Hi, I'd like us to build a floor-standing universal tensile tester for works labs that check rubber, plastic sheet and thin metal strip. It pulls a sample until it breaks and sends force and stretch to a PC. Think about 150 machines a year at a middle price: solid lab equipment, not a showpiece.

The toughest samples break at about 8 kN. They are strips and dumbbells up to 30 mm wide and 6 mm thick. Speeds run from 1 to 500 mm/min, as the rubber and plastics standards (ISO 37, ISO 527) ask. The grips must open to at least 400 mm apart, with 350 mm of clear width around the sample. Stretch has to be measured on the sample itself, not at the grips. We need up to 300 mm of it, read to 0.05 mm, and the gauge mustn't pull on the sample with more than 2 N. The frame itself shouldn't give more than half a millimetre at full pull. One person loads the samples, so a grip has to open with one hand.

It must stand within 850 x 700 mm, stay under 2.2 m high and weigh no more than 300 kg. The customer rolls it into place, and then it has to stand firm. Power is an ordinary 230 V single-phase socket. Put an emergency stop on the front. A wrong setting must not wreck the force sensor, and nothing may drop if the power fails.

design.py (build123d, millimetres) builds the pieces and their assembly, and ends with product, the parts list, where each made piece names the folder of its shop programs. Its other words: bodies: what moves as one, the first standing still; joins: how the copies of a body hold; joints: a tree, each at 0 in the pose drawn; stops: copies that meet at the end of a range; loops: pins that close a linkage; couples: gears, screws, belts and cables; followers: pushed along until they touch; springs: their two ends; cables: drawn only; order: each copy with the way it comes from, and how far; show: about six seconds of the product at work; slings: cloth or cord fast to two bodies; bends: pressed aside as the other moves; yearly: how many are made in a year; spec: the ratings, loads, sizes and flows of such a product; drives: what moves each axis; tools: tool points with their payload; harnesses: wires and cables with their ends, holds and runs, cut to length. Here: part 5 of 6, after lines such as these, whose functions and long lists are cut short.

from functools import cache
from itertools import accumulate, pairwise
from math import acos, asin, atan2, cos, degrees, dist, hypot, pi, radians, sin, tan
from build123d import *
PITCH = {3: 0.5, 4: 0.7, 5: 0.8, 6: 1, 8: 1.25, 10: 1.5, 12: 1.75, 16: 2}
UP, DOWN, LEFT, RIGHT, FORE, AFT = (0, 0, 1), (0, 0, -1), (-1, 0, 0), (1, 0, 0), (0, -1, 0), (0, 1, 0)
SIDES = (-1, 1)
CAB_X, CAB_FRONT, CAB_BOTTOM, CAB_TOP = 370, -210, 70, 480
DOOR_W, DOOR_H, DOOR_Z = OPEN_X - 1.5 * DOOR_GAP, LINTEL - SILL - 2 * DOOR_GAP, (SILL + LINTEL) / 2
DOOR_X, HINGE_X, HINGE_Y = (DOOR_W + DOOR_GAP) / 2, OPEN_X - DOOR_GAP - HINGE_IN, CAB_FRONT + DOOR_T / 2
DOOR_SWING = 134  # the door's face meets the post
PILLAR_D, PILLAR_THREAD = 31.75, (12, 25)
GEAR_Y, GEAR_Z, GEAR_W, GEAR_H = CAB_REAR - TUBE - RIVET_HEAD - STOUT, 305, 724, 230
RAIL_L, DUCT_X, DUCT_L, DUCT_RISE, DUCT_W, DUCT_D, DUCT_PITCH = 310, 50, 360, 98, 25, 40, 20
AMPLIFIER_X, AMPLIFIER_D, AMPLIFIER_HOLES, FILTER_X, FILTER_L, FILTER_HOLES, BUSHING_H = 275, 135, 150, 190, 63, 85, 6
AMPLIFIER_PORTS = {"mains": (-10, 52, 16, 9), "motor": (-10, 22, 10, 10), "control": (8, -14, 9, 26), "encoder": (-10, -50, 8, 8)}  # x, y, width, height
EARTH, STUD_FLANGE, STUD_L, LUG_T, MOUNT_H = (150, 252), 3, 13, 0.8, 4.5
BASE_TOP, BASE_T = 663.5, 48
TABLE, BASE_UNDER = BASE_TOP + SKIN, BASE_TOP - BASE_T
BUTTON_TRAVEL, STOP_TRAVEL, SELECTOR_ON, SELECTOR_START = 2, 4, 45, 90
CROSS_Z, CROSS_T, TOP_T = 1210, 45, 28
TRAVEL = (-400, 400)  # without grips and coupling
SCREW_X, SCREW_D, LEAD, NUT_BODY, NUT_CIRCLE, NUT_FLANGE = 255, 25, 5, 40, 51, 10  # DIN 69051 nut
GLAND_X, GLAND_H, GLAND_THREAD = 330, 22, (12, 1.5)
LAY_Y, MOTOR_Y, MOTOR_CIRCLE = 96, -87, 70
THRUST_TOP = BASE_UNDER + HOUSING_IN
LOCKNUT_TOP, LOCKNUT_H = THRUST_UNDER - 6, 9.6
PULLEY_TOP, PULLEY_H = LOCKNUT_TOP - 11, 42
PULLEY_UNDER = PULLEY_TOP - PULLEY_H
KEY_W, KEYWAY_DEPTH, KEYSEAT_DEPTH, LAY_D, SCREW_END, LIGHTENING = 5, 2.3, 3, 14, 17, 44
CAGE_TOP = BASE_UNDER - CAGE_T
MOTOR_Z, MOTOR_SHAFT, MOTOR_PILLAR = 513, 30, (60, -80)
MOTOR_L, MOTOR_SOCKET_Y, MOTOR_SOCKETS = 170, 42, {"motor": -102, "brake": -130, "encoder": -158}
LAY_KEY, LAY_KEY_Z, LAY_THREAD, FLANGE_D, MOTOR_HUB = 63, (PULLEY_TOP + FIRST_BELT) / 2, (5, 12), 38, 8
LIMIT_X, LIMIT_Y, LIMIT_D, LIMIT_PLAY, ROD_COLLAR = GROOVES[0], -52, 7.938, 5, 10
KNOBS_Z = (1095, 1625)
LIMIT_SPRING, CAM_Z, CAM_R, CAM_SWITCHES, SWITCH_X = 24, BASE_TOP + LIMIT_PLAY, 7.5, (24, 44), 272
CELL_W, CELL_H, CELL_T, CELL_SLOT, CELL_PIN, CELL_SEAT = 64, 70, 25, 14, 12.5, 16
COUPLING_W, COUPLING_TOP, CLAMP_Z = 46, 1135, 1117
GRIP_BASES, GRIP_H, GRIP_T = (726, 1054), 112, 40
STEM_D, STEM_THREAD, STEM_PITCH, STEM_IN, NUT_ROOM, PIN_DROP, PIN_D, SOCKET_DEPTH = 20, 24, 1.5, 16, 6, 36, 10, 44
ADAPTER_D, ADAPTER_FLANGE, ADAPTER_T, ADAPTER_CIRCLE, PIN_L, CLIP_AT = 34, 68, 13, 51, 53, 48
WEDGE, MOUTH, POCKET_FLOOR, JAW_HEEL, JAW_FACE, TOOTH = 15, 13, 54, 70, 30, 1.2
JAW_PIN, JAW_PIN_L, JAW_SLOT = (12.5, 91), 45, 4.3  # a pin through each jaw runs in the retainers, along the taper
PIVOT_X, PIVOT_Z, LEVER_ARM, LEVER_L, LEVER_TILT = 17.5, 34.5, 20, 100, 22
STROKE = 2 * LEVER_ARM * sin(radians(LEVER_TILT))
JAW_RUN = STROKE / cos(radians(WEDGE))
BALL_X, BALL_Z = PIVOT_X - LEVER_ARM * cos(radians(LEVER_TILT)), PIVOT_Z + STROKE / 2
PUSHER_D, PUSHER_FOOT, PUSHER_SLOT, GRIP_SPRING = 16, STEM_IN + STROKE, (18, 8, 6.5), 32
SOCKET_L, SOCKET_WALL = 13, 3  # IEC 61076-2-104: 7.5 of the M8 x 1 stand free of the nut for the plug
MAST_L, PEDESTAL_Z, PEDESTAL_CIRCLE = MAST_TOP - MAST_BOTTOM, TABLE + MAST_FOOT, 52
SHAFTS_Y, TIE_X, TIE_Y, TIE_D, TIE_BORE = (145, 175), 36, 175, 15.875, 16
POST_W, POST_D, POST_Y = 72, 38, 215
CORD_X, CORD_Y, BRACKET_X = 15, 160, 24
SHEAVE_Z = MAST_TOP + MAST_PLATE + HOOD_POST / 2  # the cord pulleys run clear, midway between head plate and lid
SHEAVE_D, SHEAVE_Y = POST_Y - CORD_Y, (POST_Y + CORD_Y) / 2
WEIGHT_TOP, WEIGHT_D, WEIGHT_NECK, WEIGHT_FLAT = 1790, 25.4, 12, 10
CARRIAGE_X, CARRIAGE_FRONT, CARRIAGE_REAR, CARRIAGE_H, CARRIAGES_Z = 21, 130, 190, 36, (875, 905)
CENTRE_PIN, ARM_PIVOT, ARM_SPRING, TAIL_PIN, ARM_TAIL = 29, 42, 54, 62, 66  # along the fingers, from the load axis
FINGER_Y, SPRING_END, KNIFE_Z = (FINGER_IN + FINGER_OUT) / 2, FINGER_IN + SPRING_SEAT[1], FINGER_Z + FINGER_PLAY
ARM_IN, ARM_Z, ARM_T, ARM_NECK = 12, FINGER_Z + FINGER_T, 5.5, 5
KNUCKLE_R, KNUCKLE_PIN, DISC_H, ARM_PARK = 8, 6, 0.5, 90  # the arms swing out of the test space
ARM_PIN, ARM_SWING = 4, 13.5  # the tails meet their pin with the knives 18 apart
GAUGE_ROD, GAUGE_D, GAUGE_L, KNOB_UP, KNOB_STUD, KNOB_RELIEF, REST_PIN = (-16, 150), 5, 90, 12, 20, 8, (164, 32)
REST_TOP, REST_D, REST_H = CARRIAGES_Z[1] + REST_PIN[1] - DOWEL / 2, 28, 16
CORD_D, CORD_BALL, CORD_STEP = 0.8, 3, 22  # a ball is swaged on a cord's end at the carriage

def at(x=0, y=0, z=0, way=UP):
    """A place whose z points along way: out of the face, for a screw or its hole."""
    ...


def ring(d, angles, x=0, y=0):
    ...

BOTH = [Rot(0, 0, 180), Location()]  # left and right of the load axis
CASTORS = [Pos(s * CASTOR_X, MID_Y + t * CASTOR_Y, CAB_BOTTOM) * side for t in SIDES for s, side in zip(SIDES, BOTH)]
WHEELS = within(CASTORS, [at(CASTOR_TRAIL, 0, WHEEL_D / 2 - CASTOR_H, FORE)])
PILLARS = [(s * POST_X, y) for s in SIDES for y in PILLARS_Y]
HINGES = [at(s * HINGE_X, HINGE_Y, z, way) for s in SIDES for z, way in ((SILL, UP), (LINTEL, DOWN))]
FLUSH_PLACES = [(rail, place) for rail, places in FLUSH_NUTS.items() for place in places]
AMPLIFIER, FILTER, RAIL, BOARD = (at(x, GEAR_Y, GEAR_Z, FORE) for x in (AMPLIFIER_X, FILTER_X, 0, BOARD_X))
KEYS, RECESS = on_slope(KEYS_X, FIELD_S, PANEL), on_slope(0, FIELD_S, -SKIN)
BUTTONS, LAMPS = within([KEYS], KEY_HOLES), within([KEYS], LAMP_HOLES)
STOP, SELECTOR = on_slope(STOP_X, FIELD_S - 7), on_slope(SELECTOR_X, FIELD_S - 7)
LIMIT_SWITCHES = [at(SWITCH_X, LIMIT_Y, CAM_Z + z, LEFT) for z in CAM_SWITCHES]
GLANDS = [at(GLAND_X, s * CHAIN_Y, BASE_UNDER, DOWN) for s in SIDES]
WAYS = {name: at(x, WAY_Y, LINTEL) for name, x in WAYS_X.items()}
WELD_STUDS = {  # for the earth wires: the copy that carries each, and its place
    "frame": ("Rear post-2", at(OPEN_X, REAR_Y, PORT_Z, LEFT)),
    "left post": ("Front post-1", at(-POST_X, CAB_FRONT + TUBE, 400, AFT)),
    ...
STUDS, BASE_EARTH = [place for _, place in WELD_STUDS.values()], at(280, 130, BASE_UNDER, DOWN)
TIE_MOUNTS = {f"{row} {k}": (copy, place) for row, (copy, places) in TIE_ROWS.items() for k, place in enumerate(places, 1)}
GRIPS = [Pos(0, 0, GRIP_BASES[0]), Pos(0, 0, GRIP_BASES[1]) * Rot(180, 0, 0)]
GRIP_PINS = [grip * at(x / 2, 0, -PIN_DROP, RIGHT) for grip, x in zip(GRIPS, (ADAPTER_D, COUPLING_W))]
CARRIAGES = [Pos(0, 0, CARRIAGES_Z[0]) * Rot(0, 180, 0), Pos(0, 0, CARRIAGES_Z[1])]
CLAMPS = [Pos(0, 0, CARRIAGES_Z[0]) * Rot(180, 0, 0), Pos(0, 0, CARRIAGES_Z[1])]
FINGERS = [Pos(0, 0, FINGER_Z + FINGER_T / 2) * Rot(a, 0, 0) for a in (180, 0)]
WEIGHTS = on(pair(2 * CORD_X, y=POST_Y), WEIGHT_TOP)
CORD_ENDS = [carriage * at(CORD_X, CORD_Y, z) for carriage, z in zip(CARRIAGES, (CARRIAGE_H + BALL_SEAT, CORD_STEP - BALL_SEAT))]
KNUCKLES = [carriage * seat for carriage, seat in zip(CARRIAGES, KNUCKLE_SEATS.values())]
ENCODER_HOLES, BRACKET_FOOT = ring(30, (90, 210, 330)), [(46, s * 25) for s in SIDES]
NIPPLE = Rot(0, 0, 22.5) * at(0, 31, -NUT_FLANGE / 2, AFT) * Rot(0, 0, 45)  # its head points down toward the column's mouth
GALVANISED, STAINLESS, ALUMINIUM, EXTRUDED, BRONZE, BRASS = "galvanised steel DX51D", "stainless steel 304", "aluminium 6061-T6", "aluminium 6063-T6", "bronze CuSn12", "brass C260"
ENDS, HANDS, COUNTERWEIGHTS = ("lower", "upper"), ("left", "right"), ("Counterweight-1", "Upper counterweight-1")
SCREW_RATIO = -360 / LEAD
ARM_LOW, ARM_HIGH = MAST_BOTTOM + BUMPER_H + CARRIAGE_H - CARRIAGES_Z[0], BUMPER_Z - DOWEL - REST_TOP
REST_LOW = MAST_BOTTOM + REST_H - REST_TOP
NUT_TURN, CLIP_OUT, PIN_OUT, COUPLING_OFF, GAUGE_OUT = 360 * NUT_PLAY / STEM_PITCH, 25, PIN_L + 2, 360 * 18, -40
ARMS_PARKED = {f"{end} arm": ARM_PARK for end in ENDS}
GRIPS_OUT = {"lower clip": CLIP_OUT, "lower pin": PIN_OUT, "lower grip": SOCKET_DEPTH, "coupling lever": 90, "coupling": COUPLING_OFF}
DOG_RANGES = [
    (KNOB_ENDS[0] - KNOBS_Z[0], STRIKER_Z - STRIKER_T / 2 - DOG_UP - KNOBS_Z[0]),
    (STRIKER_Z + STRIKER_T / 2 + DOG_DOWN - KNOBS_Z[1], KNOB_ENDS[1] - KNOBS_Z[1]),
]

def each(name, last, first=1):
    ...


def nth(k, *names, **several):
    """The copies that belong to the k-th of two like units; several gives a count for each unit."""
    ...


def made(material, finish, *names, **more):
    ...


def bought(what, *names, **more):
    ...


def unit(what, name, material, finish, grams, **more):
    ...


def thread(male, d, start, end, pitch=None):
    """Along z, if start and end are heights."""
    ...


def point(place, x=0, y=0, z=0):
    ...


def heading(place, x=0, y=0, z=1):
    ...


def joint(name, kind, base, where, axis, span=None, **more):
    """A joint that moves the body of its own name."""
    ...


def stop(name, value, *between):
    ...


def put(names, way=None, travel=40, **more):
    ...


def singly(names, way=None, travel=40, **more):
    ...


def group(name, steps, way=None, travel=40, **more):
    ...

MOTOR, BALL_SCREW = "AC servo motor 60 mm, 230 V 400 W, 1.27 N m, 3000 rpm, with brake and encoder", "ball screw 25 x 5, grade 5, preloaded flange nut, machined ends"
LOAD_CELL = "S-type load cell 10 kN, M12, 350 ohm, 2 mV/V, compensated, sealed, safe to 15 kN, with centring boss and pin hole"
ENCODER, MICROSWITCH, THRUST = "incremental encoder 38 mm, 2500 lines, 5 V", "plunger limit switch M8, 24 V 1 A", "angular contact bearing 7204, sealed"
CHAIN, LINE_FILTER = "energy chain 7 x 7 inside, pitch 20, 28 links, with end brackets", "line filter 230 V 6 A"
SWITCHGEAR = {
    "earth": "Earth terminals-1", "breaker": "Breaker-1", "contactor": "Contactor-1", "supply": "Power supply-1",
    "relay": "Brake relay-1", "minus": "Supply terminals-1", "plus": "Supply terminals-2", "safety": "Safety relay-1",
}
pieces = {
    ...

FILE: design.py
    **unit("panel nut M16 x 1", "Lamp nut", "brass", "chrome", 3, threads=[thread(False, 16, 0, 3, 1)]),
    **unit("panel nut M22 x 1", "Device nut", "brass", "chrome", 6, threads=[thread(False, 22, 0, 4, 1)]),
    **unit("polyurethane buffer ring 33 x 48 x 25", "Buffer", "rubber PU", "black rubber", 29),
    **unit("polyurethane buffer ring 13 x 17 x 10", "Lower bumper", "rubber PU", "black rubber", 1.4),
    **unit("polyurethane buffer ring 16 x 28 x 10", "Upper bumper", "rubber PU", "black rubber", 5),
    **unit(BALL_SCREW, "Ball screw", "steel", "steel", 4200, threads=[thread(True, 20, PULLEY_TOP, LOCKNUT_TOP + 2, 1), thread(False, 6, PULLEY_UNDER + 0.5, PULLEY_UNDER + 16.5)]),
    **unit(BALL_SCREW, "Ball nut", "steel", "steel", 390, threads=[thread(False, 6, point(NIPPLE), point(NIPPLE, z=-7))]),
    **bought("grease nipple M6, angled 90 degrees", "Grease nipple", "Bush nipple", material="steel", finish="zinc steel", grams=8, threads=[thread(True, 6, 0, -5)]),
    **unit("press-in rod wiper 32 x 40 x 4", "Wiper", "rubber NBR", "black rubber", 4),
    **unit(THRUST, "Thrust inner ring", "bearing steel 100Cr6", "steel", 35),
    **unit(THRUST, "Thrust outer ring", "bearing steel 100Cr6", "steel", 75),
    **unit("self-locking shaft nut GUK M20 x 1, with nylon ring", "Locknut", "steel", "zinc steel", 26, threads=[thread(False, 20, 0, LOCKNUT_H, 1)]),
    **bought("BEARING 6004", "Top inner ring", "Top outer ring"),
    **bought("BEARING 6001", "Layshaft inner ring", "Layshaft outer ring"),
    **unit("slot cover strip 6 mm", "Slot strip", "PVC", "#2a649c plastic", 15),
    **unit("slot cover strip 6 mm, 104 long", "Lower filler strip", "PVC", "black plastic", 1.4),
    **unit("slot cover strip 6 mm, 132 long", "Upper filler strip", "PVC", "black plastic", 1.8),
    **unit("pleated bellows cover 140 x 15, 960 long, closes to 92", "Lower curtain", "fabric", "black rubber", 115),
    **unit("pleated bellows cover 140 x 15, 915 long, closes to 88", "Upper curtain", "fabric", "black rubber", 110),
    **unit(CHAIN, "Energy chain", "PA6", "black plastic", 30),
    **unit(CHAIN, "Moving chain end", "PA6", "black plastic", 2),
    **unit(CHAIN, "Fixed chain end", "PA6", "black plastic", 2),
    **unit("parallel key DIN 6885 A 5 x 5 x 32", "Pulley key", "steel", "steel", 6),
    **unit("parallel key DIN 6885 A 5 x 5 x 63", "Layshaft key", "steel", "steel", 12),
    **unit("shaft end washer 6.6 x 28 x 3", "Pulley washer", "steel", "blackened steel", 14),
    **unit("washer DIN 7349 M5", "Layshaft washer", "steel", "zinc steel", 2.4),
    **unit("washer ISO 7093 M4", "Bush washer", "steel", "zinc steel", 0.8),
    **unit("hardened washer DIN 6340 M10", "Wide washer", "steel", "blackened steel", 16),
    **unit(MOTOR, "Motor case", "aluminium", "black paint", 1700),
    **unit(MOTOR, "Motor shaft", "steel", "steel", 72, threads=[thread(False, 5, MOTOR_SHAFT, MOTOR_SHAFT - 12)]),
    **unit("timing pulley HTD 20-5M-15, hub 38, bore 14 with keyway and M4", "Motor pulley", "steel", "blackened steel", 125,
           threads=[thread(False, 4, (-FLANGE_D / 2, 0, -MOTOR_HUB / 2), (-LAY_D / 2, 0, -MOTOR_HUB / 2))]),
    **unit("timing pulley HTD 20-5M-15, no hub, bore 14 with keyway", "Pinion", "steel", "blackened steel", 65),
    **unit("timing pulley HTD 120-5M-15, hub 60, bore 14 with keyway", "Layshaft pulley", "aluminium", "aluminium", 930),
    **unit("timing pulley HTD 100-5M-15, hub 50, bore 17 with keyway", "Screw pulley", "aluminium", "aluminium", 1030),
    **unit("timing belt HTD 750-5M-15", "Motor belt", "rubber CR", "black rubber", 45),
    **unit("timing belt HTD 860-5M-15", "Screw belt", "rubber CR", "black rubber", 52),

    **unit("knurled thumbscrew M4 x 22", "Thumbscrew", "steel", "black plastic", 5, threads=[thread(True, 4, 0, -22)]),
    **unit("star knob screw M4 x 20", "Gauge knob", "steel", "black plastic", 8, threads=[thread(True, 4, 0, -KNOB_STUD)]),
    **unit("spacer sleeve 3.2 x 5 x 14", "Pointer spacer", "brass", "brass", 1.4),
    **unit(MICROSWITCH, "Limit switch", "PA6", "black plastic", 12, threads=[thread(True, 8, 0, 9)]),
    **unit(MICROSWITCH, "Switch plunger", "steel", "steel", 2),
    **unit(LOAD_CELL, "Cell body", "stainless steel", "stainless steel", 750, threads=[thread(False, 12, s * CELL_H / 2, s * (CELL_SLOT + 2)) for s in SIDES]),
    **unit(LOAD_CELL, "Cell gland", "brass", "chrome", 5),
    **unit("spring pin ISO 8752 4 x 45", "Jaw pin", "spring steel", "blackened steel", 2.8),
    **unit("spring pin ISO 8752 4 x 12", "Arm pin", "spring steel", "blackened steel", 0.75),
    **unit("M8 panel socket, 5 pins, angled, with lead", "Cell socket", "brass", "chrome", 9, threads=[thread(True, 8, SOCKET_L, 0, 1)]),
    **unit("panel nut M8 x 1", "Socket nut", "brass", "chrome", 1, threads=[thread(False, 8, 0, 2.5, 1)]),
    **unit("P-clip 4.6 mm", "Cable clip", "stainless steel", "chrome", 5),
    **unit("adjustable clamp lever 63, M6 x 20, brass tip", "Coupling lever", "zinc", "black plastic", 65, threads=[thread(True, 6, 0, 20)]),
    **unit("adjustable clamp lever 72, M6 x 8", "Rest lever", "zinc", "black plastic", 70, threads=[thread(True, 6, 0, 8)]),
    **unit("R-clip 1.8 mm", "Pin clip", "spring steel", "zinc steel", 1.5, flexible=True),
    **unit("hardened shaft 12 h6, ends tapped M5", "Carriage shaft", "hardened shaft steel", "chrome", 1065, threads=[thread(False, 5, 0, 14), thread(False, 5, MAST_L, MAST_L - 14)]),
    **unit("swaged ball end 3 mm, for wire rope 0.8", "Cord ball", "stainless steel", "stainless steel", 0.1),
    **unit("linear ball bush LM12", "Linear bush", "steel", "steel", 42),
    **unit("strain relief grommet 8 mm", "Grommet", "rubber", "black rubber", 1),
    **unit("hook-and-loop cable strap 10 mm", "Cable strap", "fabric", "black rubber", 1.5),
    **unit(ENCODER, "Encoder", "aluminium", "black paint", 90, threads=[thread(False, 3, (x, y, 0), (x, y, 6)) for x, y in ENCODER_HOLES]),
    **unit(ENCODER, "Encoder shaft", "steel", "steel", 10),
    **bought("ISO4035 M16", "Foot nut"),
    **bought("ISO4035 M8", "Switch nut"),
    **bought("ISO4032 M5", "Earth nut"),
    **bought("ISO4762 M5x10", "Earth screw"),
    **bought("ISO4032 M4", "Fan nut"),
    **bought("ISO4032 M3", "Port nut"),
    **bought("CLINCH M3", "Catch nut", "Standoff nut", "Plate nut"),
    **bought("CLINCH M4", "Clinch nut", "Switchgear nut", "Flap nut", "Bulkhead nut", "Cover nut"),
    **bought("GLAND M12", "Gland"),
    **bought("STUD M5x16", "Earth stud"),
    **bought("ISO7089 M3", "Cord washer"),
    **bought("ISO7089 M12", "Cell washer"),
    **bought("ISO2338 4x12", "Cell dowel"),
    **bought("ISO2338 4x24", "Column dowel"),
    **bought("ISO2338 4x28", "Rest pin"),
    **bought("ISO2338 5x24", "Lever pin"),
    **made(STAINLESS, "stainless steel", "Gauge rod"),
    **bought("ISO4026 M3x5", "Hub set screw"),
    **bought("ISO4026 M4x4", "Limit set screw", "Bar set screw"),
    **bought("ISO4026 M4x10", "Pulley set screw"),
    **bought("ISO4026 M5x6", "Stem screw"),
    **bought("ISO4026 M8x8", "Buffer set screw"),
    **bought("ISO10642 M3x12", "Bar screw"),
    **bought("ISO10642 M4x10", "Chain screw"),
    **bought("ISO10642 M5x16", "Cap screw"),
    **bought("ISO10642 M5x20", "Mast screw"),
    **bought("ISO7380 M3x6", "Board screw", "Plate screw", "Encoder screw", "Cord screw"),
    **bought("ISO7380 M3x8", "Catch screw", "Port screw", "Knife screw"),
    **bought("ISO7380 M3x20", "Pointer screw"),
    **bought("ISO7380 M4x8", "Switchgear screw", "Console screw", "Bracket screw", "Clip screw", "Bush screw", "Trough screw", "Bulkhead screw", "Cover screw", "Hood screw"),
    **bought("ISO7380 M4x10", "Floor screw", "Guard screw", "Side screw", "Rear screw", "Block screw", "Retainer screw", "Head screw"),
    **bought("ISO7380 M4x20", "Fan screw"),
    **bought("ISO7380 M4x25", "Striker screw"),
    **bought("ISO4762 M5x12", "Layshaft screw", "Shaft screw"),
    **bought("ISO4762 M5x14", "Motor screw", "Mounting screw"),
    **bought("ISO4762 M6x10", "Castor screw"),
    **bought("ISO4762 M6x12", "Stay screw"),
    **bought("ISO4762 M6x16", "Pulley screw", "Stay foot screw"),
    **bought("ISO4762 M6x20", "Adapter screw"),
    **bought("ISO4762 M6x25", "Flange screw", "Housing screw"),
    **bought("ISO4762 M6x40", "Pedestal screw"),
    **bought("ISO4762 M8x25", "Mast bolt"),
    **bought("ISO4762 M10x30", "Rod head screw"),
    **bought("ISO4762 M10x45", "Rod foot screw"),
    **bought("ISO4762 M10x120", "Pillar screw"),
    **bought("ISO4762 M10x130", "Cage screw"),
    **bought("ISO4762 M12x45", "Cell bolt"),
    **bought("ISO4762 M12x55", "Base screw"),
}

# The crosshead with its drive, the limit rod and the console's devices
bodies = {
    "frame": [],
    "crosshead": [
        *nth(1, "Crosshead", "Limit striker", "Cell body", "Cell gland", "Cell dowel", "Cell washer", "Cell bolt", "Cell stud", "Socket block", "Cell socket", "Socket nut", "Cable clip", "Clip screw"),
        *nth(1, "Cable duct", "Moving chain end", "Chain screw", Duct_bush=2, Ball_nut=2, Grease_nipple=2, Flange_screw=12, Guide_bush=2, Wiper=4, Bush_nipple=2),
        *nth(1, Striker_screw=2, Block_screw=2),
    ],
    "layshaft": nth(1, "Layshaft", "Layshaft key", "Pinion spacer", "Layshaft pulley", "Layshaft spacer", "Layshaft washer", "Layshaft screw", Pinion=2, Pinion_flange=2, Layshaft_inner_ring=2),
    "motor": nth(1, "Motor shaft", "Motor pulley", "Pulley set screw", "Motor flange", "Shaft screw"),
    "limit rod": nth(1, "Limit rod", "Limit cam", Limit_collar=3, Limit_set_screw=4),
    "coupling": ["Coupling-1"],
    "coupling lever": ["Coupling lever-1"],
    "down button": ["Down cap-1"],
    "up button": ["Up cap-1"],
    "emergency stop": ["Stop mushroom-1"],
    "selector": ["Selector knob-1"],
}
# The whole travel is that of the bare frame, with the arms parked and the limit stops on their collars; its last 3 mm each way carry the limit rod along.
joints = [
    joint("crosshead", "slide", "frame", (0, 0, CROSS_Z), UP, TRAVEL, after={"lower limit": DOG_RANGES[0][0], "upper limit": DOG_RANGES[1][1], **ARMS_PARKED, **GRIPS_OUT}),
    joint("layshaft", "hinge", "frame", (0, LAY_Y, CAGE_TOP), UP),
    joint("motor", "hinge", "frame", (0, MOTOR_Y, MOTOR_Z), UP),
    joint("limit rod", "slide", "frame", (LIMIT_X, LIMIT_Y, BASE_TOP), UP, (-LIMIT_PLAY, LIMIT_PLAY)),
    joint("coupling", "screw", "crosshead", (0, 0, COUPLING_TOP), DOWN, (0, COUPLING_OFF), pitch=PITCH[12], comes_out=True,
          after={**ARMS_PARKED, "coupling lever": 90}, holds_by=["Coupling lever-1", "Cell stud-1"]),
    joint("coupling lever", "screw", "coupling", (0, 0, CLAMP_Z), FORE, (0, 360 * 19), pitch=PITCH[6], comes_out=True),
    joint("down button", "slide", "frame", point(BUTTONS[0]), heading(KEYS, z=-1), (0, BUTTON_TRAVEL), holds_by=["Jog button-1", "Down cap-1"]),
    joint("up button", "slide", "frame", point(BUTTONS[1]), heading(KEYS, z=-1), (0, BUTTON_TRAVEL), holds_by=["Jog button-2", "Up cap-1"]),
    joint("emergency stop", "slide", "frame", point(STOP), heading(KEYS, z=-1), (0, STOP_TRAVEL), holds_by=["Emergency stop-1", "Stop mushroom-1"]),
    joint("selector", "hinge", "frame", point(SELECTOR), heading(KEYS, z=-1), (0, SELECTOR_START), holds_by=["Selector switch-1", "Selector knob-1"]),
]
stops = [
    stop("limit rod", -LIMIT_PLAY, "Limit cam-1", "Base plate-1"),
    stop("limit rod", LIMIT_PLAY, "Limit collar-1", "Base plate-1"),
]
couples = [
    {"follows": "left screw", "drive": "crosshead", "ratio": SCREW_RATIO, "between": ["Ball screw-1", "Ball nut-1"], "unit": True},
    {"follows": "right screw", "drive": "crosshead", "ratio": SCREW_RATIO, "between": ["Ball screw-2", "Ball nut-2"], "unit": True},
    {"follows": "layshaft", "drive": "left screw", "between": ["Pinion-1", "Screw pulley-1"], "belt": "Screw belt-1"},
    {"follows": "layshaft", "drive": "right screw", "between": ["Pinion-2", "Screw pulley-2"], "belt": "Screw belt-2"},
    {"follows": "motor", "drive": "layshaft", "between": ["Motor pulley-1", "Layshaft pulley-1"], "belt": "Motor belt-1"},
]
springs = [
    {"copy": "Limit spring-1", "from": ["frame", (LIMIT_X, LIMIT_Y, CAM_Z - LIMIT_SPRING)], "to": ["limit rod", (LIMIT_X, LIMIT_Y, CAM_Z)]},
    {"copy": "Limit spring-2", "from": ["limit rod", (LIMIT_X, LIMIT_Y, BASE_UNDER - LIMIT_PLAY)], "to": ["frame", (LIMIT_X, LIMIT_Y, BASE_UNDER - LIMIT_PLAY + LIMIT_SPRING)]},
]
slings, loops, followers, cords = [["Energy chain-1", "frame", "crosshead"]], [], [], []

# Left and right: screws, curtains and doors
for k, (s, hand) in enumerate(zip(SIDES, HANDS), 1):
    bodies[f"{hand} screw"] = nth(k, "Ball screw", "Bearing spacer", "Locknut", "Top inner ring", "Screw pulley", "Pulley key", "Pulley washer", "Pulley screw", Thrust_inner_ring=2)
    bodies[f"{hand} door"] = nth(k, "Door", "Pull bezel", "Pull pocket") + nth(list(WELD_STUDS).index(f"{hand} door") + 1, "Weld stud", "Earth nut")
    joints += [
        joint(f"{hand} screw", "hinge", "frame", (s * SCREW_X, 0, THRUST_TOP), UP),
        joint(f"{hand} door", "hinge", "frame", (s * HINGE_X, HINGE_Y, DOOR_Z), (0, 0, s), (0, DOOR_SWING)),
    ]
    stops += [stop(f"{hand} door", 0, *nth(k, "Door", "Door catch")), stop(f"{hand} door", DOOR_SWING, *nth(k, "Door", "Front post"))]
    slings += [[curtain, "frame", "crosshead"] for curtain in nth(k, "Lower curtain", "Upper curtain")]

for k, (castor, wheel) in enumerate(zip(CASTORS, WHEELS), 1):
    bodies |= {f"castor {k}": nth(k, "Castor fork"), f"wheel {k}": nth(k, "Castor wheel")}
    joints += [joint(f"castor {k}", "hinge", "frame", point(castor), UP), joint(f"wheel {k}", "hinge", f"castor {k}", point(wheel), AFT)]

# Lower and upper: grips, limit stops and extensometer arms
for k, (end, holder, grip, pin, clamp, s) in enumerate(zip(ENDS, ("frame", "coupling"), GRIPS, GRIP_PINS, CLAMPS, SIDES), 1):
    fingers = [f"{end} {side} finger" for side in ("front", "rear")[::s]]
    bodies |= {
        f"{end} grip": nth(k, "Grip body", "Grip stem", "Stem screw", "Lever pin", Retainer=2, Retainer_screw=8),
        f"{end} check nut": nth(k, "Check nut"),
        f"{end} pin": nth(k, "Grip pin"),
        f"{end} clip": nth(k, "Pin clip"),
        f"{end} lever": nth(k, "Grip lever"),
        f"{end} pusher": nth(k, "Pusher"),
        f"{end} limit": nth(k, "Limit stop", "Pointer", "Pointer spacer", "Pointer screw"),
        f"{end} thumbscrew": nth(k, "Thumbscrew"),
        f"{end} switch": nth(k, "Switch plunger"),
        f"{end} carriage": [f"{end.title()} carriage-1", *nth(k, "Cord ball", "Knuckle screw", "Knuckle spring", "Bush washer", "Bush screw", Linear_bush=2)],
        f"{end} arm": nth(k, "Fixed arm", Arm_pivot=2, Arm_pin=2),
        f"{end} cord pulley": nth(k, "Cord pulley", "Encoder shaft", "Hub set screw"),
        f"{end} weight": [COUNTERWEIGHTS[k - 1], *nth(k, "Cord washer", "Cord screw")],
    }
    joints += [
        joint(f"{end} pin", "slide", holder, point(pin), RIGHT, (0, PIN_OUT), comes_out=True, after={f"{end} check nut": NUT_TURN, f"{end} clip": CLIP_OUT}),
        joint(f"{end} clip", "slide", holder, point(pin, z=-CLIP_AT), heading(pin, -1, 0, 0), (0, CLIP_OUT), loose=True),
        joint(f"{end} grip", "slide", holder, point(grip), heading(grip), (0, SOCKET_DEPTH), comes_out=True, after={**ARMS_PARKED, f"{end} pin": PIN_OUT}, holds_by=nth(k, "Grip pin", "Grip stem")),
        joint(f"{end} check nut", "screw", f"{end} grip", point(grip), heading(grip), (0, NUT_TURN), pitch=STEM_PITCH),
        joint(f"{end} lever", "hinge", f"{end} grip", point(grip, PIVOT_X, 0, PIVOT_Z), heading(grip, 0, -1, 0), (0, 2 * LEVER_TILT), holds_by="hand"),
        joint(f"{end} pusher", "slide", f"{end} grip", point(grip, z=BALL_Z), heading(grip, z=-1), (0, STROKE)),
        joint(f"{end} limit", "slide", "limit rod", (LIMIT_X, LIMIT_Y, KNOBS_Z[k - 1]), UP, DOG_RANGES[k - 1], after={f"{end} thumbscrew": 360}, holds_by=[f"Thumbscrew-{k}", "Limit rod-1"]),
        joint(f"{end} thumbscrew", "screw", f"{end} limit", (LIMIT_X, LIMIT_Y, KNOBS_Z[k - 1]), FORE, (0, 360 * 12), pitch=PITCH[4], comes_out=True),
        joint(f"{end} switch", "slide", "frame", point(LIMIT_SWITCHES[k - 1]), RIGHT, (0, 3)),
        joint(f"{end} arm", "hinge", f"{end} carriage", point(KNUCKLES[k - 1]), UP, (0, ARM_PARK), holds_by=nth(k, "Knuckle spring", "Fixed arm")),
        joint(f"{end} cord pulley", "hinge", "frame", (s * CORD_X, SHEAVE_Y, SHEAVE_Z), LEFT),
        joint(f"{end} weight", "slide", "frame", (s * CORD_X, POST_Y, WEIGHT_TOP), DOWN, (ARM_LOW, ARM_HIGH)),
    ]
    loops.append({"between": [f"{end} pusher", f"{end} lever"], "type": "slot", "at": point(grip, BALL_X, 0, BALL_Z), "axis": AFT, "along": RIGHT})
    for n, (t, side) in enumerate(zip(SIDES, ("front", "rear")[::-s])):
        jaw = f"{end} {side} jaw"
        bodies[jaw] = nth(2 * k - 1 + n, "Jaw", "Jaw pin")
        joints.append(joint(jaw, "slide", f"{end} grip", point(grip, 0, t * MOUTH, GRIP_H), heading(grip, 0, t * sin(radians(WEDGE)), -cos(radians(WEDGE))), (0, JAW_RUN)))
        loops.append({"between": [f"{end} pusher", jaw], "type": "slot", "at": point(grip, 0, t * 8, JAW_HEEL + 6), "axis": RIGHT, "along": AFT})
    for n, (t, finger) in enumerate(zip(SIDES, fingers), 2 * k - 1):
        bodies[finger] = nth(n, "Clamp arm", "Knife", Knife_screw=2)
        joints.append(joint(finger, "hinge", f"{end} arm", point(clamp, ARM_PIVOT, t * FINGER_Y, ARM_Z), heading(clamp, z=-t), (0, ARM_SWING)))
        stops += [stop(finger, 0, *nth(k, Knife=2)), stop(finger, ARM_SWING, f"Clamp arm-{n}", f"Arm pin-{2 * k}")]
    stops += [
        stop(f"{end} lever", 0, *nth(k, Jaw=2)),
        stop(f"{end} lever", 2 * LEVER_TILT, *nth(k, "Pusher", "Grip stem")),
        stop(f"{end} limit", DOG_RANGES[k - 1][k - 1], f"Limit stop-{k}", f"Limit collar-{k + 1}"),
        stop(f"{end} limit", DOG_RANGES[k - 1][2 - k], f"Limit stop-{k}", "Limit striker-1"),
        stop(f"{end} check nut", 0, f"Check nut-{k}", ("Lower adapter-1", "Coupling-1")[k - 1]),
        stop(f"{end} check nut", NUT_TURN, *nth(k, "Check nut", "Grip body")),
        *(stop(f"{end} arm", angle, f"Fixed arm-{k}", f"{end.title()} carriage-1") for angle in (0, ARM_PARK)),
    ]
    followers.append({"joint": f"{end} switch", "between": [f"Switch plunger-{k}", "Limit cam-1"], "toward": -1})
    couples += [
        {"follows": f"{end} cord pulley", "drive": f"{end} carriage", "ratio": 360 / (pi * SHEAVE_D), "cable": True},
        {"follows": f"{end} weight", "drive": f"{end} carriage", "ratio": 1, "cable": True},
    ]
    springs += [
        {"copy": f"Grip spring-{k}", "from": [f"{end} grip", point(grip, z=PUSHER_FOOT - GRIP_SPRING)], "to": [f"{end} pusher", point(grip, z=PUSHER_FOOT)]},
        {"copy": f"Arm spring-{k}", **{word: [finger, point(clamp * FINGERS[1], ARM_SPRING, t * SPRING_END)] for word, finger, t in zip(("from", "to"), fingers, SIDES)}},
    ]
    cords.append({"d": CORD_D, "finish": "steel", "through": [
        [f"{end} carriage", point(CORD_ENDS[k - 1]), UP],
        ["frame", (s * CORD_X, CORD_Y, SHEAVE_Z), UP],
        [f"{end} cord pulley", (s * CORD_X, SHEAVE_Y, SHEAVE_Z + SHEAVE_D / 2), AFT],
        ["frame", (s * CORD_X, POST_Y, SHEAVE_Z), DOWN],
        [f"{end} weight", point(WEIGHTS[k - 1], z=-WEIGHT_FLAT / 2), DOWN],
    ]})

# The rest collar sets the arms' height and the gauge rod their distance; from there the specimen draws the balanced carriages along.
# The upper one has 816 of travel to its bumper. Its arm passes the wedge grips only when parked; between them it goes 418.
bodies["upper carriage"] += ["Rest pin-1"]
bodies |= {name.lower(): [f"{name}-1"] for name in ("Rest collar", "Rest lever", "Gauge rod", "Gauge knob")}
joints += [
    joint("upper carriage", "slide", "frame", point(CARRIAGES[1], y=CORD_Y), UP, (0, ARM_HIGH), after=ARMS_PARKED, holds_by="load"),
    joint("lower carriage", "slide", "frame", point(CARRIAGES[0], y=CORD_Y), UP, (ARM_LOW, ARM_HIGH), after={**ARMS_PARKED, "upper carriage": ARM_HIGH}, holds_by="load"),
    joint("rest collar", "slide", "frame", (TIE_X, TIE_Y, REST_TOP), UP, (REST_LOW, ARM_HIGH),
          after={**ARMS_PARKED, "upper carriage": ARM_HIGH, "rest lever": 90}, holds_by=["Rest lever-1", "Tie rod-2"]),
    joint("rest lever", "screw", "rest collar", (TIE_X, TIE_Y, REST_TOP - REST_H / 2), RIGHT, (0, 360 * 7), pitch=PITCH[6], comes_out=True),
    joint("gauge rod", "slide", "upper carriage", (*GAUGE_ROD, CARRIAGES_Z[1]), UP, (GAUGE_OUT, CARRIAGES_Z[1] + CARRIAGE_H - CARRIAGES_Z[0]), comes_out=True,
          after={"lower arm": ARM_PARK, "lower carriage": GAUGE_OUT, "gauge knob": 180}, holds_by=["Gauge knob-1", "Gauge rod-1"]),
    joint("gauge knob", "screw", "upper carriage", point(CARRIAGES[1], *GAUGE_ROD, KNOB_UP), FORE, (0, 360 * 26), pitch=PITCH[4], comes_out=True),
]
stops += [
    stop("upper carriage", 0, "Rest pin-1", "Rest collar-1"),
    stop("upper carriage", ARM_HIGH, "Rest pin-1", "Upper bumper-1"),
    stop("lower carriage", ARM_LOW, "Linear bush-1", "Lower bumper-1"),
    stop("lower carriage", ARM_HIGH, "Lower carriage-1", "Gauge rod-1"),
    stop("rest collar", REST_LOW, "Rest collar-1", "Mast plate-1"),
    stop("rest collar", ARM_HIGH, "Rest collar-1", "Rest pin-1"),
    stop("gauge rod", GAUGE_OUT, "Gauge rod-1", "Lower carriage-1"),
]

joins = [
    # MIG seams of the cabinet
    *([f"{side} {rail}-1", f"{side} post-{k}", "weld"] for side in ("Front", "Rear") for rail in ("sill", "lintel") for k in (1, 2)),
    *([f"Side {rail}-{k}", f"{side} post-{k}", "weld"] for side in ("Front", "Rear") for rail in ("sill", "lintel") for k in (1, 2)),
    *([f"Castor bar-{k}", f"{side} sill-1", "weld"] for side in ("Front", "Rear") for k in (1, 2)),
    *([toe, post, "weld"] for toe, post in zip(each("Toe", 4), each("Front post", 2) + each("Rear post", 2))),
    *([pillar, f"Side lintel-{k}", "weld"] for k in (1, 2) for pillar in nth(k, Pillar=2)),
    # TIG seams of console and hood
    *([copy, "Console-1", "weld"] for copy in nth(1, "Recess tray", Recess_cheek=2, Console_cheek=2)),
    *([cheek, "Recess tray-1", "weld"] for cheek in each("Recess cheek", 2)),
    ["Hood band-1", "Hood band-2", "weld"],
    *([band, "Hood lid-1", "weld"] for band in each("Hood band", 2)),
    *([nut, "Console-1", "press"] for nut in nth(1, Clinch_nut=3, Plate_nut=4)),
    *([nut, "Floor pan-1", "press"] for nut in nth(1, Catch_nut=8, Bulkhead_nut=2)),
    *([nut, "Belt guard-1", "press"] for nut in each("Flap nut", 4) + each("Bulkhead nut", 4, 3)),
    *([nut, "Bulkhead-1", "press"] for nut in each("Cover nut", 6)),
    *([nut, "Mounting plate-1", "press"] for nut in nth(1, Switchgear_nut=10, Standoff_nut=6)),
    *([f"Flush nut-{k}", rail, "crimp"] for k, (rail, _) in enumerate(FLUSH_PLACES, 1)),
    *([nut, tube, "crimp"] for nut, tube in zip(each("Rivet nut", 8), 2 * nth(1, "Front sill", "Front lintel") + sorted(2 * each("Rear post", 2)))),
    *([dowel, "Base plate-1", "glue"] for dowel in each("Column dowel", 4)),  # retaining compound
    *([plug, post, "press"] for plug, post in zip(each("Post plug", 4), nth(1, "Front post", "Rear post") + nth(2, "Front post", "Rear post"))),
    *([strip, "Left column-1", "snap"] for strip in each("Slot strip", 2)),
    *([strip, "Right column-1", "snap"] for strip in ("Slot strip-3", "Lower filler strip-1", "Upper filler strip-1")),
    *([device, "DIN rail-1", "clamp"] for device in SWITCHGEAR.values()),
    *([*nth(k, "Duct cover", "Wiring duct"), "snap"] for k in (1, 2)),
    *([grommet, "Belt guard-1", "snap"] for grommet in nth(1, "Way grommet", Sealing_grommet=4)),
    *([f"Weld stud-{k}", copy, "weld"] for k, (copy, _) in enumerate(WELD_STUDS.values(), 1)),
    *([f"Tie mount-{k}", copy, "glue"] for k, (copy, _) in enumerate(TIE_MOUNTS.values(), 1)),
    *([*nth(k, "Pull pocket", "Door"), "snap"] for k in (1, 2)),
    *([bush, "Crosshead-1", "glue"] for bush in each("Guide bush", 2)),  # retaining compound, which sets with the bushes on their rods
    *([wiper, "Crosshead-1", "press"] for wiper in each("Wiper", 2)),
    *([f"Wiper-{k + 2}", f"Guide bush-{k}", "press"] for k in (1, 2)),
    *([*nth(k, "Top inner ring", "Ball screw"), "press"] for k in (1, 2)),
    *([inner, "Layshaft-1", "press"] for inner in each("Layshaft inner ring", 2)),
    ["Layshaft outer ring-1", "Cage plate-1", "glue"],  # retaining compound: the upper bearing locates the shaft, the lower floats in its plate
    *([*nth(k, "Jaw pin", "Jaw"), "press"] for k in range(1, 5)),
    *([pin, f"Fixed arm-{k}", "press"] for k in (1, 2) for pin in nth(k, Arm_pin=2)),
    *([*nth(k, "Buffer", "Buffer collar"), "glue"] for k in range(1, 5)),
    # the curtains' end plates hold by adhesive hook-and-loop tape, and pull off for greasing
    *([curtain, seat, "glue"] for name, fixed in (("Lower curtain", "Console-1"), ("Upper curtain", "Top plate-1")) for curtain in each(name, 2) for seat in (fixed, "Crosshead-1")),
    ["Earth stud-1", "Mounting plate-1", "press"],
    ["Clinch nut-4", "Chain trough-1", "press"],
    ["Cable duct-1", "Crosshead-1", "glue"],
    *([bush, "Cable duct-1", "press"] for bush in each("Duct bush", 2)),
    ["Cell dowel-1", "Cell body-1", "glue"],  # retaining compound
    ["Rest pin-1", "Upper carriage-1", "glue"],  # retaining compound
    ["Lower bumper-1", "Mast plate-1", "glue"],
    ["Upper bumper-1", "Stay bar-1", "glue"],
    ["Grommet-1", "Head plate-1", "snap"],
    ["Cable strap-1", "Tie rod-1", "tie"],
]

OUT, IN = heading(KEYS), heading(KEYS, z=-1)  # square to the console's slope


def fittings(*carriers):
    """The steps that put weld studs and tie mounts on these copies."""
    tables = (("Weld stud", WELD_STUDS), ("Tie mount", TIE_MOUNTS))
    return [put(f"{name}-{k}", heading(place), 12) for name, table in tables for k, (copy, place) in enumerate(table.values(), 1) if copy in carriers]


def earth_nuts(*studs):
    return [put(f"Earth nut-{k}", heading(place), 12) for k, (stud, place) in enumerate(zip(WELD_STUDS, STUDS), 1) if stud in studs]


def side_frame_steps(k):
    return [put(f"Front post-{k}"), put(nth(k, "Side sill", "Side lintel"), AFT), put(f"Rear post-{k}", AFT), put(f"Toe-{k}", FORE), put(f"Toe-{k + 2}", AFT), put(nth(k, Pillar=2), UP)]


def side_panel_steps(k):
    panel, hand, way = f"Side panel-{k}", HANDS[k - 1], (LEFT, RIGHT)[k - 1]
    return [*earth_nuts(f"{hand} sill"), *group(f"{hand} panel", [put(panel), *fittings(panel), *earth_nuts(f"{hand} panel")], way), put(nth(k, Side_screw=6), way)]


def grip_steps(k):
    nose, stem = heading(GRIPS[k - 1]), heading(GRIPS[k - 1], z=-1)
    return [
        *group(f"grip {k}", [
            put(f"Grip body-{k}"), put(f"Pusher-{k}", nose, 90),
            *(step for n in (2 * k - 1, 2 * k) for step in group(f"jaw {n}", [put(f"Jaw-{n}"), put(f"Jaw pin-{n}", RIGHT, JAW_PIN_L)], RIGHT, JAW_PIN_L)),
            *group(f"lever {k}", [put(f"Grip lever-{k}"), put(f"Lever pin-{k}", AFT)], RIGHT, 40),
            put(f"Grip spring-{k}", stem), put(f"Grip stem-{k}", stem), put(f"Stem screw-{k}", RIGHT), put(f"Check nut-{k}", stem, 55),
            put(f"Retainer-{2 * k - 1}", LEFT), put(f"Retainer-{2 * k}", path=[(3, 0, 0), heading(GRIPS[k - 1] * Rot(0, LEVER_TILT, 0), 130, 0, 0)]),
            put(nth(2 * k - 1, Retainer_screw=4), LEFT), put(nth(2 * k, Retainer_screw=4), RIGHT),
        ], nose, 45),
        put(f"Grip pin-{k}", RIGHT, 60), put(f"Pin clip-{k}", heading(GRIP_PINS[k - 1], -1, 0, 0), CLIP_OUT),
    ]


def carriage_steps(k, *extras):
    back, face, beside = heading(CLAMPS[k - 1]), heading(CLAMPS[k - 1], z=-1), heading(CLAMPS[k - 1], 0, 1, 0)
    return [
        put(f"{ENDS[k - 1].title()} carriage-1"), put(nth(k, Linear_bush=2), back), *singly(nth(k, "Bush washer", "Bush screw"), back),
        put(f"Cord ball-{k}", DOWN), *extras,
        *group(f"clamp {k}", [
            put(f"Fixed arm-{k}"), put(nth(k, Arm_pin=2), face), *singly(nth(2 * k - 1, "Clamp arm", "Arm pivot"), face),
            put(f"Arm spring-{k}", beside), put(f"Clamp arm-{2 * k}", beside), put(f"Arm pivot-{2 * k}", face),
            *singly(nth(k, Knife=2), face), put(nth(k, Knife_screw=4), face),
        ], face),
        *singly(nth(k, "Knuckle spring", "Knuckle screw"), face),
    ]


def weight_steps(k):
    """The cord is threaded up from its carriage through the head plate, and clamped to the weight in the open."""
    return group(f"weight {k}", [put(COUNTERWEIGHTS[k - 1]), *singly(nth(k, "Cord washer", "Cord screw"), RIGHT)], UP, 255)


def encoder_steps(k):
    outward, inward = (LEFT, RIGHT)[::3 - 2 * k]
    return group(f"encoder {k}", [
        put(f"Encoder bracket-{k}"), put(nth(k, "Encoder", "Encoder shaft"), outward), put(nth(k, Encoder_screw=3), inward), put(f"Cord pulley-{k}", inward), put(f"Hub set screw-{k}", UP),
    ], UP, 70)


# Set screws, shoulder screws and the screws in the ends of turning shafts go in with medium thread locker.
order = [
    # cabinet
    *side_frame_steps(1),
    put(nth(1, "Front sill", "Front lintel", "Rear sill", "Rear lintel"), RIGHT),
    *group("right side", side_frame_steps(2), RIGHT, 40),
    put(each("Castor bar", 2), DOWN),
    *fittings("Rear lintel-1", "Side lintel-2", *nth(1, Front_post=2, Rear_post=2, Side_sill=2)),
    put(each("Post plug", 4), DOWN),
    put(each("Rivet nut", 4)[::2], UP), put(each("Rivet nut", 4)[1::2], DOWN), put(each("Rivet nut", 8, 5), FORE),
    *(put([f"Flush nut-{k}" for k, (_, place) in enumerate(FLUSH_PLACES, 1) if heading(place) == list(way)], way, 12) for way in (UP, DOWN, AFT, LEFT, RIGHT)),
    *(step for k in range(1, 5) for step in group(f"foot {k}", [put(nth(k, "Foot pad", "Foot stud")), put(f"Foot nut-{k}", UP)], DOWN, 30)),
    *(put(nth(k, "Castor plate", "Castor fork", "Castor wheel"), DOWN) for k in range(1, 5)),
    put(each("Castor screw", 16), DOWN, 11),
    *group("floor", [put("Floor pan-1"), put(nth(1, Catch_nut=8, Bulkhead_nut=2), DOWN), *fittings("Floor pan-1")], path=[(0, 0, 10), (0, 520, 0)]), put(each("Floor screw", 4), UP),
    put(nth(1, Door_catch=2, Door_switch=2), UP), put(each("Catch screw", 8), UP),
    *group("switchgear", [
        put("Mounting plate-1"), put(nth(1, "Earth stud", Switchgear_nut=10, Standoff_nut=6), AFT), *fittings("Mounting plate-1"),
        put(nth(1, "DIN rail", "Servo amplifier", "Line filter", Filter_bushing=2, Wiring_duct=2), FORE), put(each("Switchgear screw", 10), FORE),
        *singly(SWITCHGEAR.values(), LEFT, RAIL_L),
        put(each("Standoff", 6), FORE), put("Measurement board-1", FORE), put(each("Board screw", 6), FORE),
    ], path=[(0, -20, 0), (760, 0, 0)]),
    *singly(each("Mounting screw", 4), FORE),
    *group("belt guard", [put("Belt guard-1"), put(each("Flap nut", 4) + each("Bulkhead nut", 4, 3), UP), *fittings("Belt guard-1")], path=[(0, 0, -8), (0, 520, 0)]),
    *singly(each("Guard screw", 4), DOWN, 11), *earth_nuts("left post", "right post"),
    *group("bulkhead", [put("Bulkhead-1"), put(each("Cover nut", 6), AFT)], path=[(0, 6, 0), (760, 0, 0)]),
    put(each("Bulkhead screw", 2), UP), put(each("Bulkhead screw", 4, 3), DOWN),
    # screws, rods and drive on the base plate
    *group("base", [
        put("Base plate-1"), put(each("Column dowel", 4), UP), put(each("Gland", 2), DOWN), *fittings("Base plate-1"),
        put(each("Guide rod", 2), UP), put(each("Rod foot screw", 2), DOWN, 50),
        *(put(nth(k, "Ball screw", "Ball nut"), UP, 120) for k in (1, 2)),
        *(put(nth(k, "Thrust inner ring", "Thrust outer ring"), DOWN, 100) for k in range(1, 5)),
        put(each("Bearing housing", 2), DOWN, 100), put(each("Housing screw", 12), DOWN),
        put(each("Bearing spacer", 2), DOWN, 70), put(each("Locknut", 2), DOWN, 60),
        put("Limit spring-1", UP), put("Limit spring-2", DOWN),
        *group("limit rod", [put("Limit rod-1"), put("Limit cam-1", DOWN, 130), put("Limit set screw-1", FORE)], UP, 80),
        put("Limit collar-1", DOWN), put("Limit set screw-2", FORE),
        put("Switch bracket-1", UP), put(each("Bracket screw", 2), UP),
        *(step for k in (1, 2) for step in (put(nth(k, "Limit switch", "Switch plunger"), RIGHT, 25), put(f"Switch nut-{k}", LEFT, 8))),
        put(each("Pulley key", 2), RIGHT, 10), put(each("Screw pulley", 2), DOWN, 50), put(each("Pulley washer", 2), DOWN), put(each("Pulley screw", 2), DOWN),
        # the layshaft is built on the bench with its endless belts; each bearing is pressed on with the shaft's other end on the anvil
        *group("layshaft", [
            put("Layshaft-1"), put(nth(1, "Layshaft inner ring", "Layshaft outer ring"), UP), put("Layshaft key-1", RIGHT),
            *singly(nth(1, "Pinion flange", "Pinion", "Screw belt", "Pinion spacer"), DOWN, 90),
            *singly(("Pinion-2", "Screw belt-2", "Pinion flange-2", "Layshaft pulley-1", "Layshaft spacer-1"), DOWN, 90),
            put(nth(2, "Layshaft inner ring", "Layshaft outer ring"), DOWN), put("Layshaft washer-1", DOWN), put("Layshaft screw-1", DOWN),
            put("Cage plate-1", UP),
        ], DOWN, 120),
        put(each("Motor pillar", 2), DOWN),
        *group("motor", [
            put(nth(1, "Motor case", "Motor shaft")), put("Motor pulley-1", UP), put("Pulley set screw-1", LEFT), put("Motor plate-1", UP, 50), put(each("Motor screw", 4), DOWN),
            *singly(nth(1, "Motor belt", "Motor flange", "Shaft screw"), UP),
        ], DOWN, 60),
        put(each("Wide washer", 4, 3), DOWN), put(each("Pillar screw", 2), DOWN, 125),
        put(each("Cage pillar", 2), DOWN, 100), put("Cage plate-2", DOWN), put(each("Wide washer", 2), DOWN), put(each("Cage screw", 2), DOWN, 135),
    ], UP, 300),
    put(each("Base screw", 4), UP, 70),
    put(nth(1, "Way grommet", Sealing_grommet=4), UP, 12), *earth_nuts("low post", "high post", "floor", "guard"),
    # console
    *group("console", [
        put("Console-1"), put("Recess tray-1", IN), put(each("Recess cheek", 2), IN), put("Console cheek-1", LEFT), put("Console cheek-2", RIGHT),
        put(each("Clinch nut", 3), FORE), put(each("Plate nut", 4), IN, 12), *fittings("Console-1"), *earth_nuts("console"),
        put("Button plate-1", OUT), put(each("Plate screw", 4), OUT),
        *(put(device, OUT) for device in (["Jog button-1", "Down cap-1"], ["Jog button-2", "Up cap-1"], nth(1, "Emergency stop", "Stop mushroom"), nth(1, "Selector switch", "Selector knob"))),
        put(nth(1, "Fault lamp", "Power lamp"), OUT), put(nth(1, Device_nut=4, Lamp_nut=2), IN),
    ], UP, 1320),
    put(each("Console screw", 4), UP),
    # crosshead, top plate and columns
    *(put(f"Grease nipple-{k}", heading(side * NIPPLE), 10) for k, side in enumerate(BOTH, 1)),
    put(each("Buffer tube", 2), UP, 1110), put(each("Buffer collar", 2), UP, 1010), put(each("Buffer set screw", 2), FORE), put(each("Buffer", 2), UP, 1000),
    put("Limit collar-2", UP, 1020), put("Limit set screw-3", FORE), put("Limit stop-1", UP, 720),
    *group("crosshead", [
        put("Crosshead-1"), *group("cable duct", [put("Cable duct-1"), put("Duct bush-1", FORE, 8), put("Duct bush-2", RIGHT, 8)], DOWN),
        put(each("Guide bush", 2), UP, 50), put(each("Wiper", 2), DOWN), put(each("Wiper", 4, 3), UP),
        put(each("Bush nipple", 2), FORE), put("Limit striker-1", FORE), put(each("Striker screw", 2), FORE),
    ], UP, 580),
    *singly(each("Flange screw", 12), DOWN),
    put("Limit stop-2", UP, 180), put("Limit collar-3", UP, 130), put("Limit set screw-4", FORE),
    *singly((each("Buffer", 4, 3), each("Buffer collar", 4, 3), each("Upper buffer tube", 2)), UP, 110),
    *group("chain trough", [
        put("Chain trough-1"), put("Clinch nut-4", AFT), put(nth(1, "Energy chain", "Moving chain end", "Fixed chain end"), FORE),
        put("Chain screw-2", FORE), *fittings("Chain trough-1"),
    ], UP),
    put(each("Trough screw", 2), UP), put("Chain screw-1", AFT),
    put("Top plate-1", UP), put(each("Rod head screw", 2), UP, 45), put(each("Trough screw", 4, 3), DOWN), put(each("Buffer set screw", 4, 3), FORE),
    *group("cell socket", [put("Socket block-1"), put("Cell socket-1", RIGHT), put("Socket nut-1", LEFT)], DOWN), put(each("Block screw", 2), DOWN),
    *(put(nth(k, "Top inner ring", "Top outer ring"), UP) for k in (1, 2)),
    *(put(nth(k, "Lower curtain", "Upper curtain"), way) for k, way in ((1, RIGHT), (2, LEFT))),
    put(nth(1, "Left column", "Right column"), UP, 1130), put(nth(1, "Lower filler strip", "Upper filler strip", Slot_strip=3), FORE),
    put(each("Column cap", 2), UP), put(each("Cap screw", 12), UP),
    *(put(each(name, 2), FORE) for name in ("Pointer spacer", "Pointer", "Pointer screw", "Thumbscrew")),
    # load string
    *group("load cell", [put(nth(1, "Cell body", "Cell gland")), put("Cell dowel-1", UP)], DOWN, 20),
    put("Cell washer-1", UP), put("Cell bolt-1", UP, 60), put("Cell stud-1", DOWN), put("Coupling-1", DOWN), put("Coupling lever-1", FORE),
    put("Cable clip-1", FORE), put("Clip screw-1", FORE),
    put("Lower adapter-1", UP), *singly(each("Adapter screw", 4), UP),
    *grip_steps(1), *grip_steps(2),
    # extensometer
    *group("extensometer", [
        put("Mast plate-1"), put(nth(1, "Mast post", Tie_rod=2, Carriage_shaft=2), UP), put(each("Mast screw", 8), DOWN),
        put("Pedestal-1", DOWN), put("Mast foot-1", DOWN), put(each("Pedestal screw", 4), DOWN, 50),
        put("Lower bumper-1", UP, 1220), *group("lower carriage", carriage_steps(1), UP, 1100),
        put("Rest collar-1", UP, 1020), put("Rest lever-1", RIGHT),
        *group("upper carriage", carriage_steps(2, put("Rest pin-1", RIGHT), put("Gauge rod-1", UP, 75), put("Gauge knob-1", FORE)), UP, 1060),
        put("Upper bumper-1", UP, 180), put("Stay bar-1", UP, 170), put("Bar set screw-1", RIGHT), put("Stay plate-1", FORE), put(each("Bar screw", 2), FORE),
        put("Head plate-1", UP), put(each("Mast screw", 16, 9), UP), put("Grommet-1", DOWN), *weight_steps(1), *weight_steps(2),
        *encoder_steps(1), *encoder_steps(2), put(each("Head screw", 4), UP),
    ], AFT, 300),
    put(each("Mast bolt", 4), UP, 26),
    put("Cable strap-1", in_place="tied"),
    put("Stay bracket-1", UP), put(each("Stay foot screw", 2), UP, 70), put(each("Stay screw", 2), AFT, 20),
    put(each("Hood standoff", 2), UP),
    *group("hood", [put("Hood band-1"), put("Hood band-2", FORE), put("Hood lid-1", UP)], UP, 80),
    put(each("Hood screw", 2), UP),
    # rear panel, wiring, doors and covers
    *group("rear panel", [
        put("Rear panel-1"), *fittings("Rear panel-1"), put(nth(1, "Mains inlet", "USB socket"), AFT), put("Fan-1", FORE),
        put(nth(1, Port_screw=4, Fan_screw=4), AFT), put(nth(1, Port_nut=4, Fan_nut=4), FORE),
    ], AFT, 40),
    put(each("Rear screw", 6), AFT),
    *earth_nuts("frame", "panel"), put(f"Earth nut-{len(STUDS) + 1}", FORE), put("Earth screw-1", DOWN), put(each("Duct cover", 2), FORE, 12),
    put("Guard flap-1", path=[(0, 0, -95), (0, -400, 0)]), put(each("Guard screw", 8, 5), path=[(0, 0, -40), (0, -400, 0)]),
    put("Switchgear cover-1", FORE, 80), put(each("Cover screw", 6), FORE),
    put(each("Door washer", 2), UP),
    *(step for k in (1, 2) for step in group(f"door {k}", [put(f"Door-{k}"), *fittings(f"Door-{k}"), put(nth(k, "Pull bezel", "Pull pocket"), FORE)], FORE, 40)),
    *(put(pivot, path=[heading(hinge, z=60), (0, 39, 0), (hinge.position.X / 2, 0, 0)]) for pivot, hinge in zip(each("Door pivot", 4), HINGES)),
    *(put(nut, path=[(0, 44, 0), (s * 200, 0, 0)]) for s, nut in zip(SIDES, each("Earth nut", 7, 6))),
    *side_panel_steps(1), *side_panel_steps(2),
    put("Rear cover-1", AFT), put(each("Rear screw", 12, 7), AFT),
]

# ---------------------------------------------------------------- wiring
BOARD_PLUGS = {  # the nets of J1 to J7, from pin 1 on
    "power": ["+24V", "GND", "+24VF", "BRAKE", "READY"],
    "cell": ["EXC+", "SIG+", "GND", "SIG-", "GND"],  # pin 5 takes the screen's drain wire
    "counters": ["+5V", "GND", "A1", "B1", "+5V", "GND", "A2", "B2"],
    "limits": ["+24VF", "LIMIT_DN", "+24VF", "LIMIT_UP"],
    "keys": ["+24VF", "JOG_DN", "JOG_UP", "FAULT", "POWER"],
    "control": ["PUL+", "PUL-", "DIR+", "DIR-", "+24VF", "ENABLE", "ALARM", "GND", "RUN_DN", "RUN_UP", "READY", "GND"],
    "usb": ["VBUS", "D-", "D+", "GND"],
}

LIVE, NEUTRAL, PE = "1.5 mm2 brown", "1.5 mm2 blue", "1.5 mm2 green-yellow"
CONTROL = "0.5 mm2 violet 600 V"  # 24 V wires share the ducts with mains, so are insulated for it
DIN_COLOURS = ("white", "brown", "green", "yellow", "grey", "pink", "blue", "red", "black", "violet", "grey-pink", "red-blue")
CELL_COLOURS, ENCODER_COLOURS = ("red", "green", "black", "white", "grey"), ("red", "black", "green", "white")  # the drain wire is sleeved grey
DUCT_Y, BRANCH_R = GEAR_Y - DUCT_D / 2, 8
BRANCHES = {"safety": 63, "plus": 74, "minus": 74, "relay": 62, "supply": 61, "contactor": 68, "breaker": 62, "earth": 73, "plate": 48, "filter": 53}  # free lengths
HANK = [  # the extensometer cable's spare length lies in figures of eight: free length and (x, z) from the strap, for each loop
    (178, [(-34, -44), (-16, -66), (8, -46)]),
    (200, [(-44, 46), (-26, 72), (0, 52)]),
    (178, [(28, -44), (8, -66), (-14, -46)]),
    (190, [(26, 46), (6, 68), (-16, 48)]),
]


def cable(kind, d, start, end, nets, colours, amps):
    """Pin for pin."""
    return {"kind": kind, "d": d, "from": start, "to": end, "cores": [[net, str(k), str(k), colour, amps] for k, (net, colour) in enumerate(zip(nets, colours), 1)]}


def end_at(copy, by, place, **more):
    """The wires leave along the place's z, in a row along its x."""
    return {"on": copy, "by": by, "at": point(place), "out": heading(place), "row": heading(place, 1, 0, 0), **more}


def board_end(plug, **more):
    return {"board": "Measurement board-1", "ref": f"J{list(BOARD_PLUGS).index(plug) + 1}", **more}


def amplifier_end(port, plug):
    x, y, w, h = AMPLIFIER_PORTS[port]
    return end_at("Servo amplifier-1", plug, AMPLIFIER * Pos(x, y, AMPLIFIER_D + 2) * Rot(0, 0, 90 * (h > w)))


def motor_end(socket, plug, **more):
    return end_at("Motor case-1", plug, at(0, MOTOR_Y + MOTOR_SOCKET_Y, MOTOR_Z + MOTOR_SOCKETS[socket], AFT), **more)


def lug(stud, out, **more):
    k = list(WELD_STUDS).index(stud)
    return {"on": f"Weld stud-{k + 1}", "by": "ring M5", "at": point(STUDS[k], z=STUD_FLANGE), "out": out, "row": heading(STUDS[k]), **more}


def earth_lead(name, after, frame, sheet, *way):
    return {"name": f"{name}'s earth", "after": after, "ends": {"frame": frame, "sheet": sheet}, "runs": [["frame", *way, "sheet"]], "wires": [["PE", "frame.1", "sheet.1", PE + " flex"]]}


def gland(k):
    return {"by": f"Gland-{k}", "at": point(GLANDS[k - 1], z=GLAND_H / 2), "along": DOWN}


def grommet(way):
    return {"by": f"Sealing grommet-{list(WAYS).index(way)}", "at": point(WAYS[way]), "along": DOWN}


def pillar_tie(k, d, angle=135, height=40):
    return {"tie": f"Pillar-{k}", "at": (*ring(PILLAR_D + d, [angle], *PILLARS[k - 1])[0], CAB_TOP + height), "along": DOWN}


def ties(row, d, **more):
    """A bundle of that diameter, tied to each mount of the row."""
    mounts = [(k, name, place) for k, (name, (_, place)) in enumerate(TIE_MOUNTS.items(), 1) if name.split()[0] == row]
    return {name: {"tie": f"Tie mount-{k}", "at": point(place, z=MOUNT_H + d / 2), "along": heading(place, 1, 0, 0), **more} for k, name, place in mounts}


def straight(holds, first=0):
    """A run from hold to hold."""
    names = list(holds)[first:]
    return [names[0], *(word for a, b in zip(names, names[1:]) for word in (round(dist(holds[a]["at"], holds[b]["at"]) + 0.2, 1), b))]
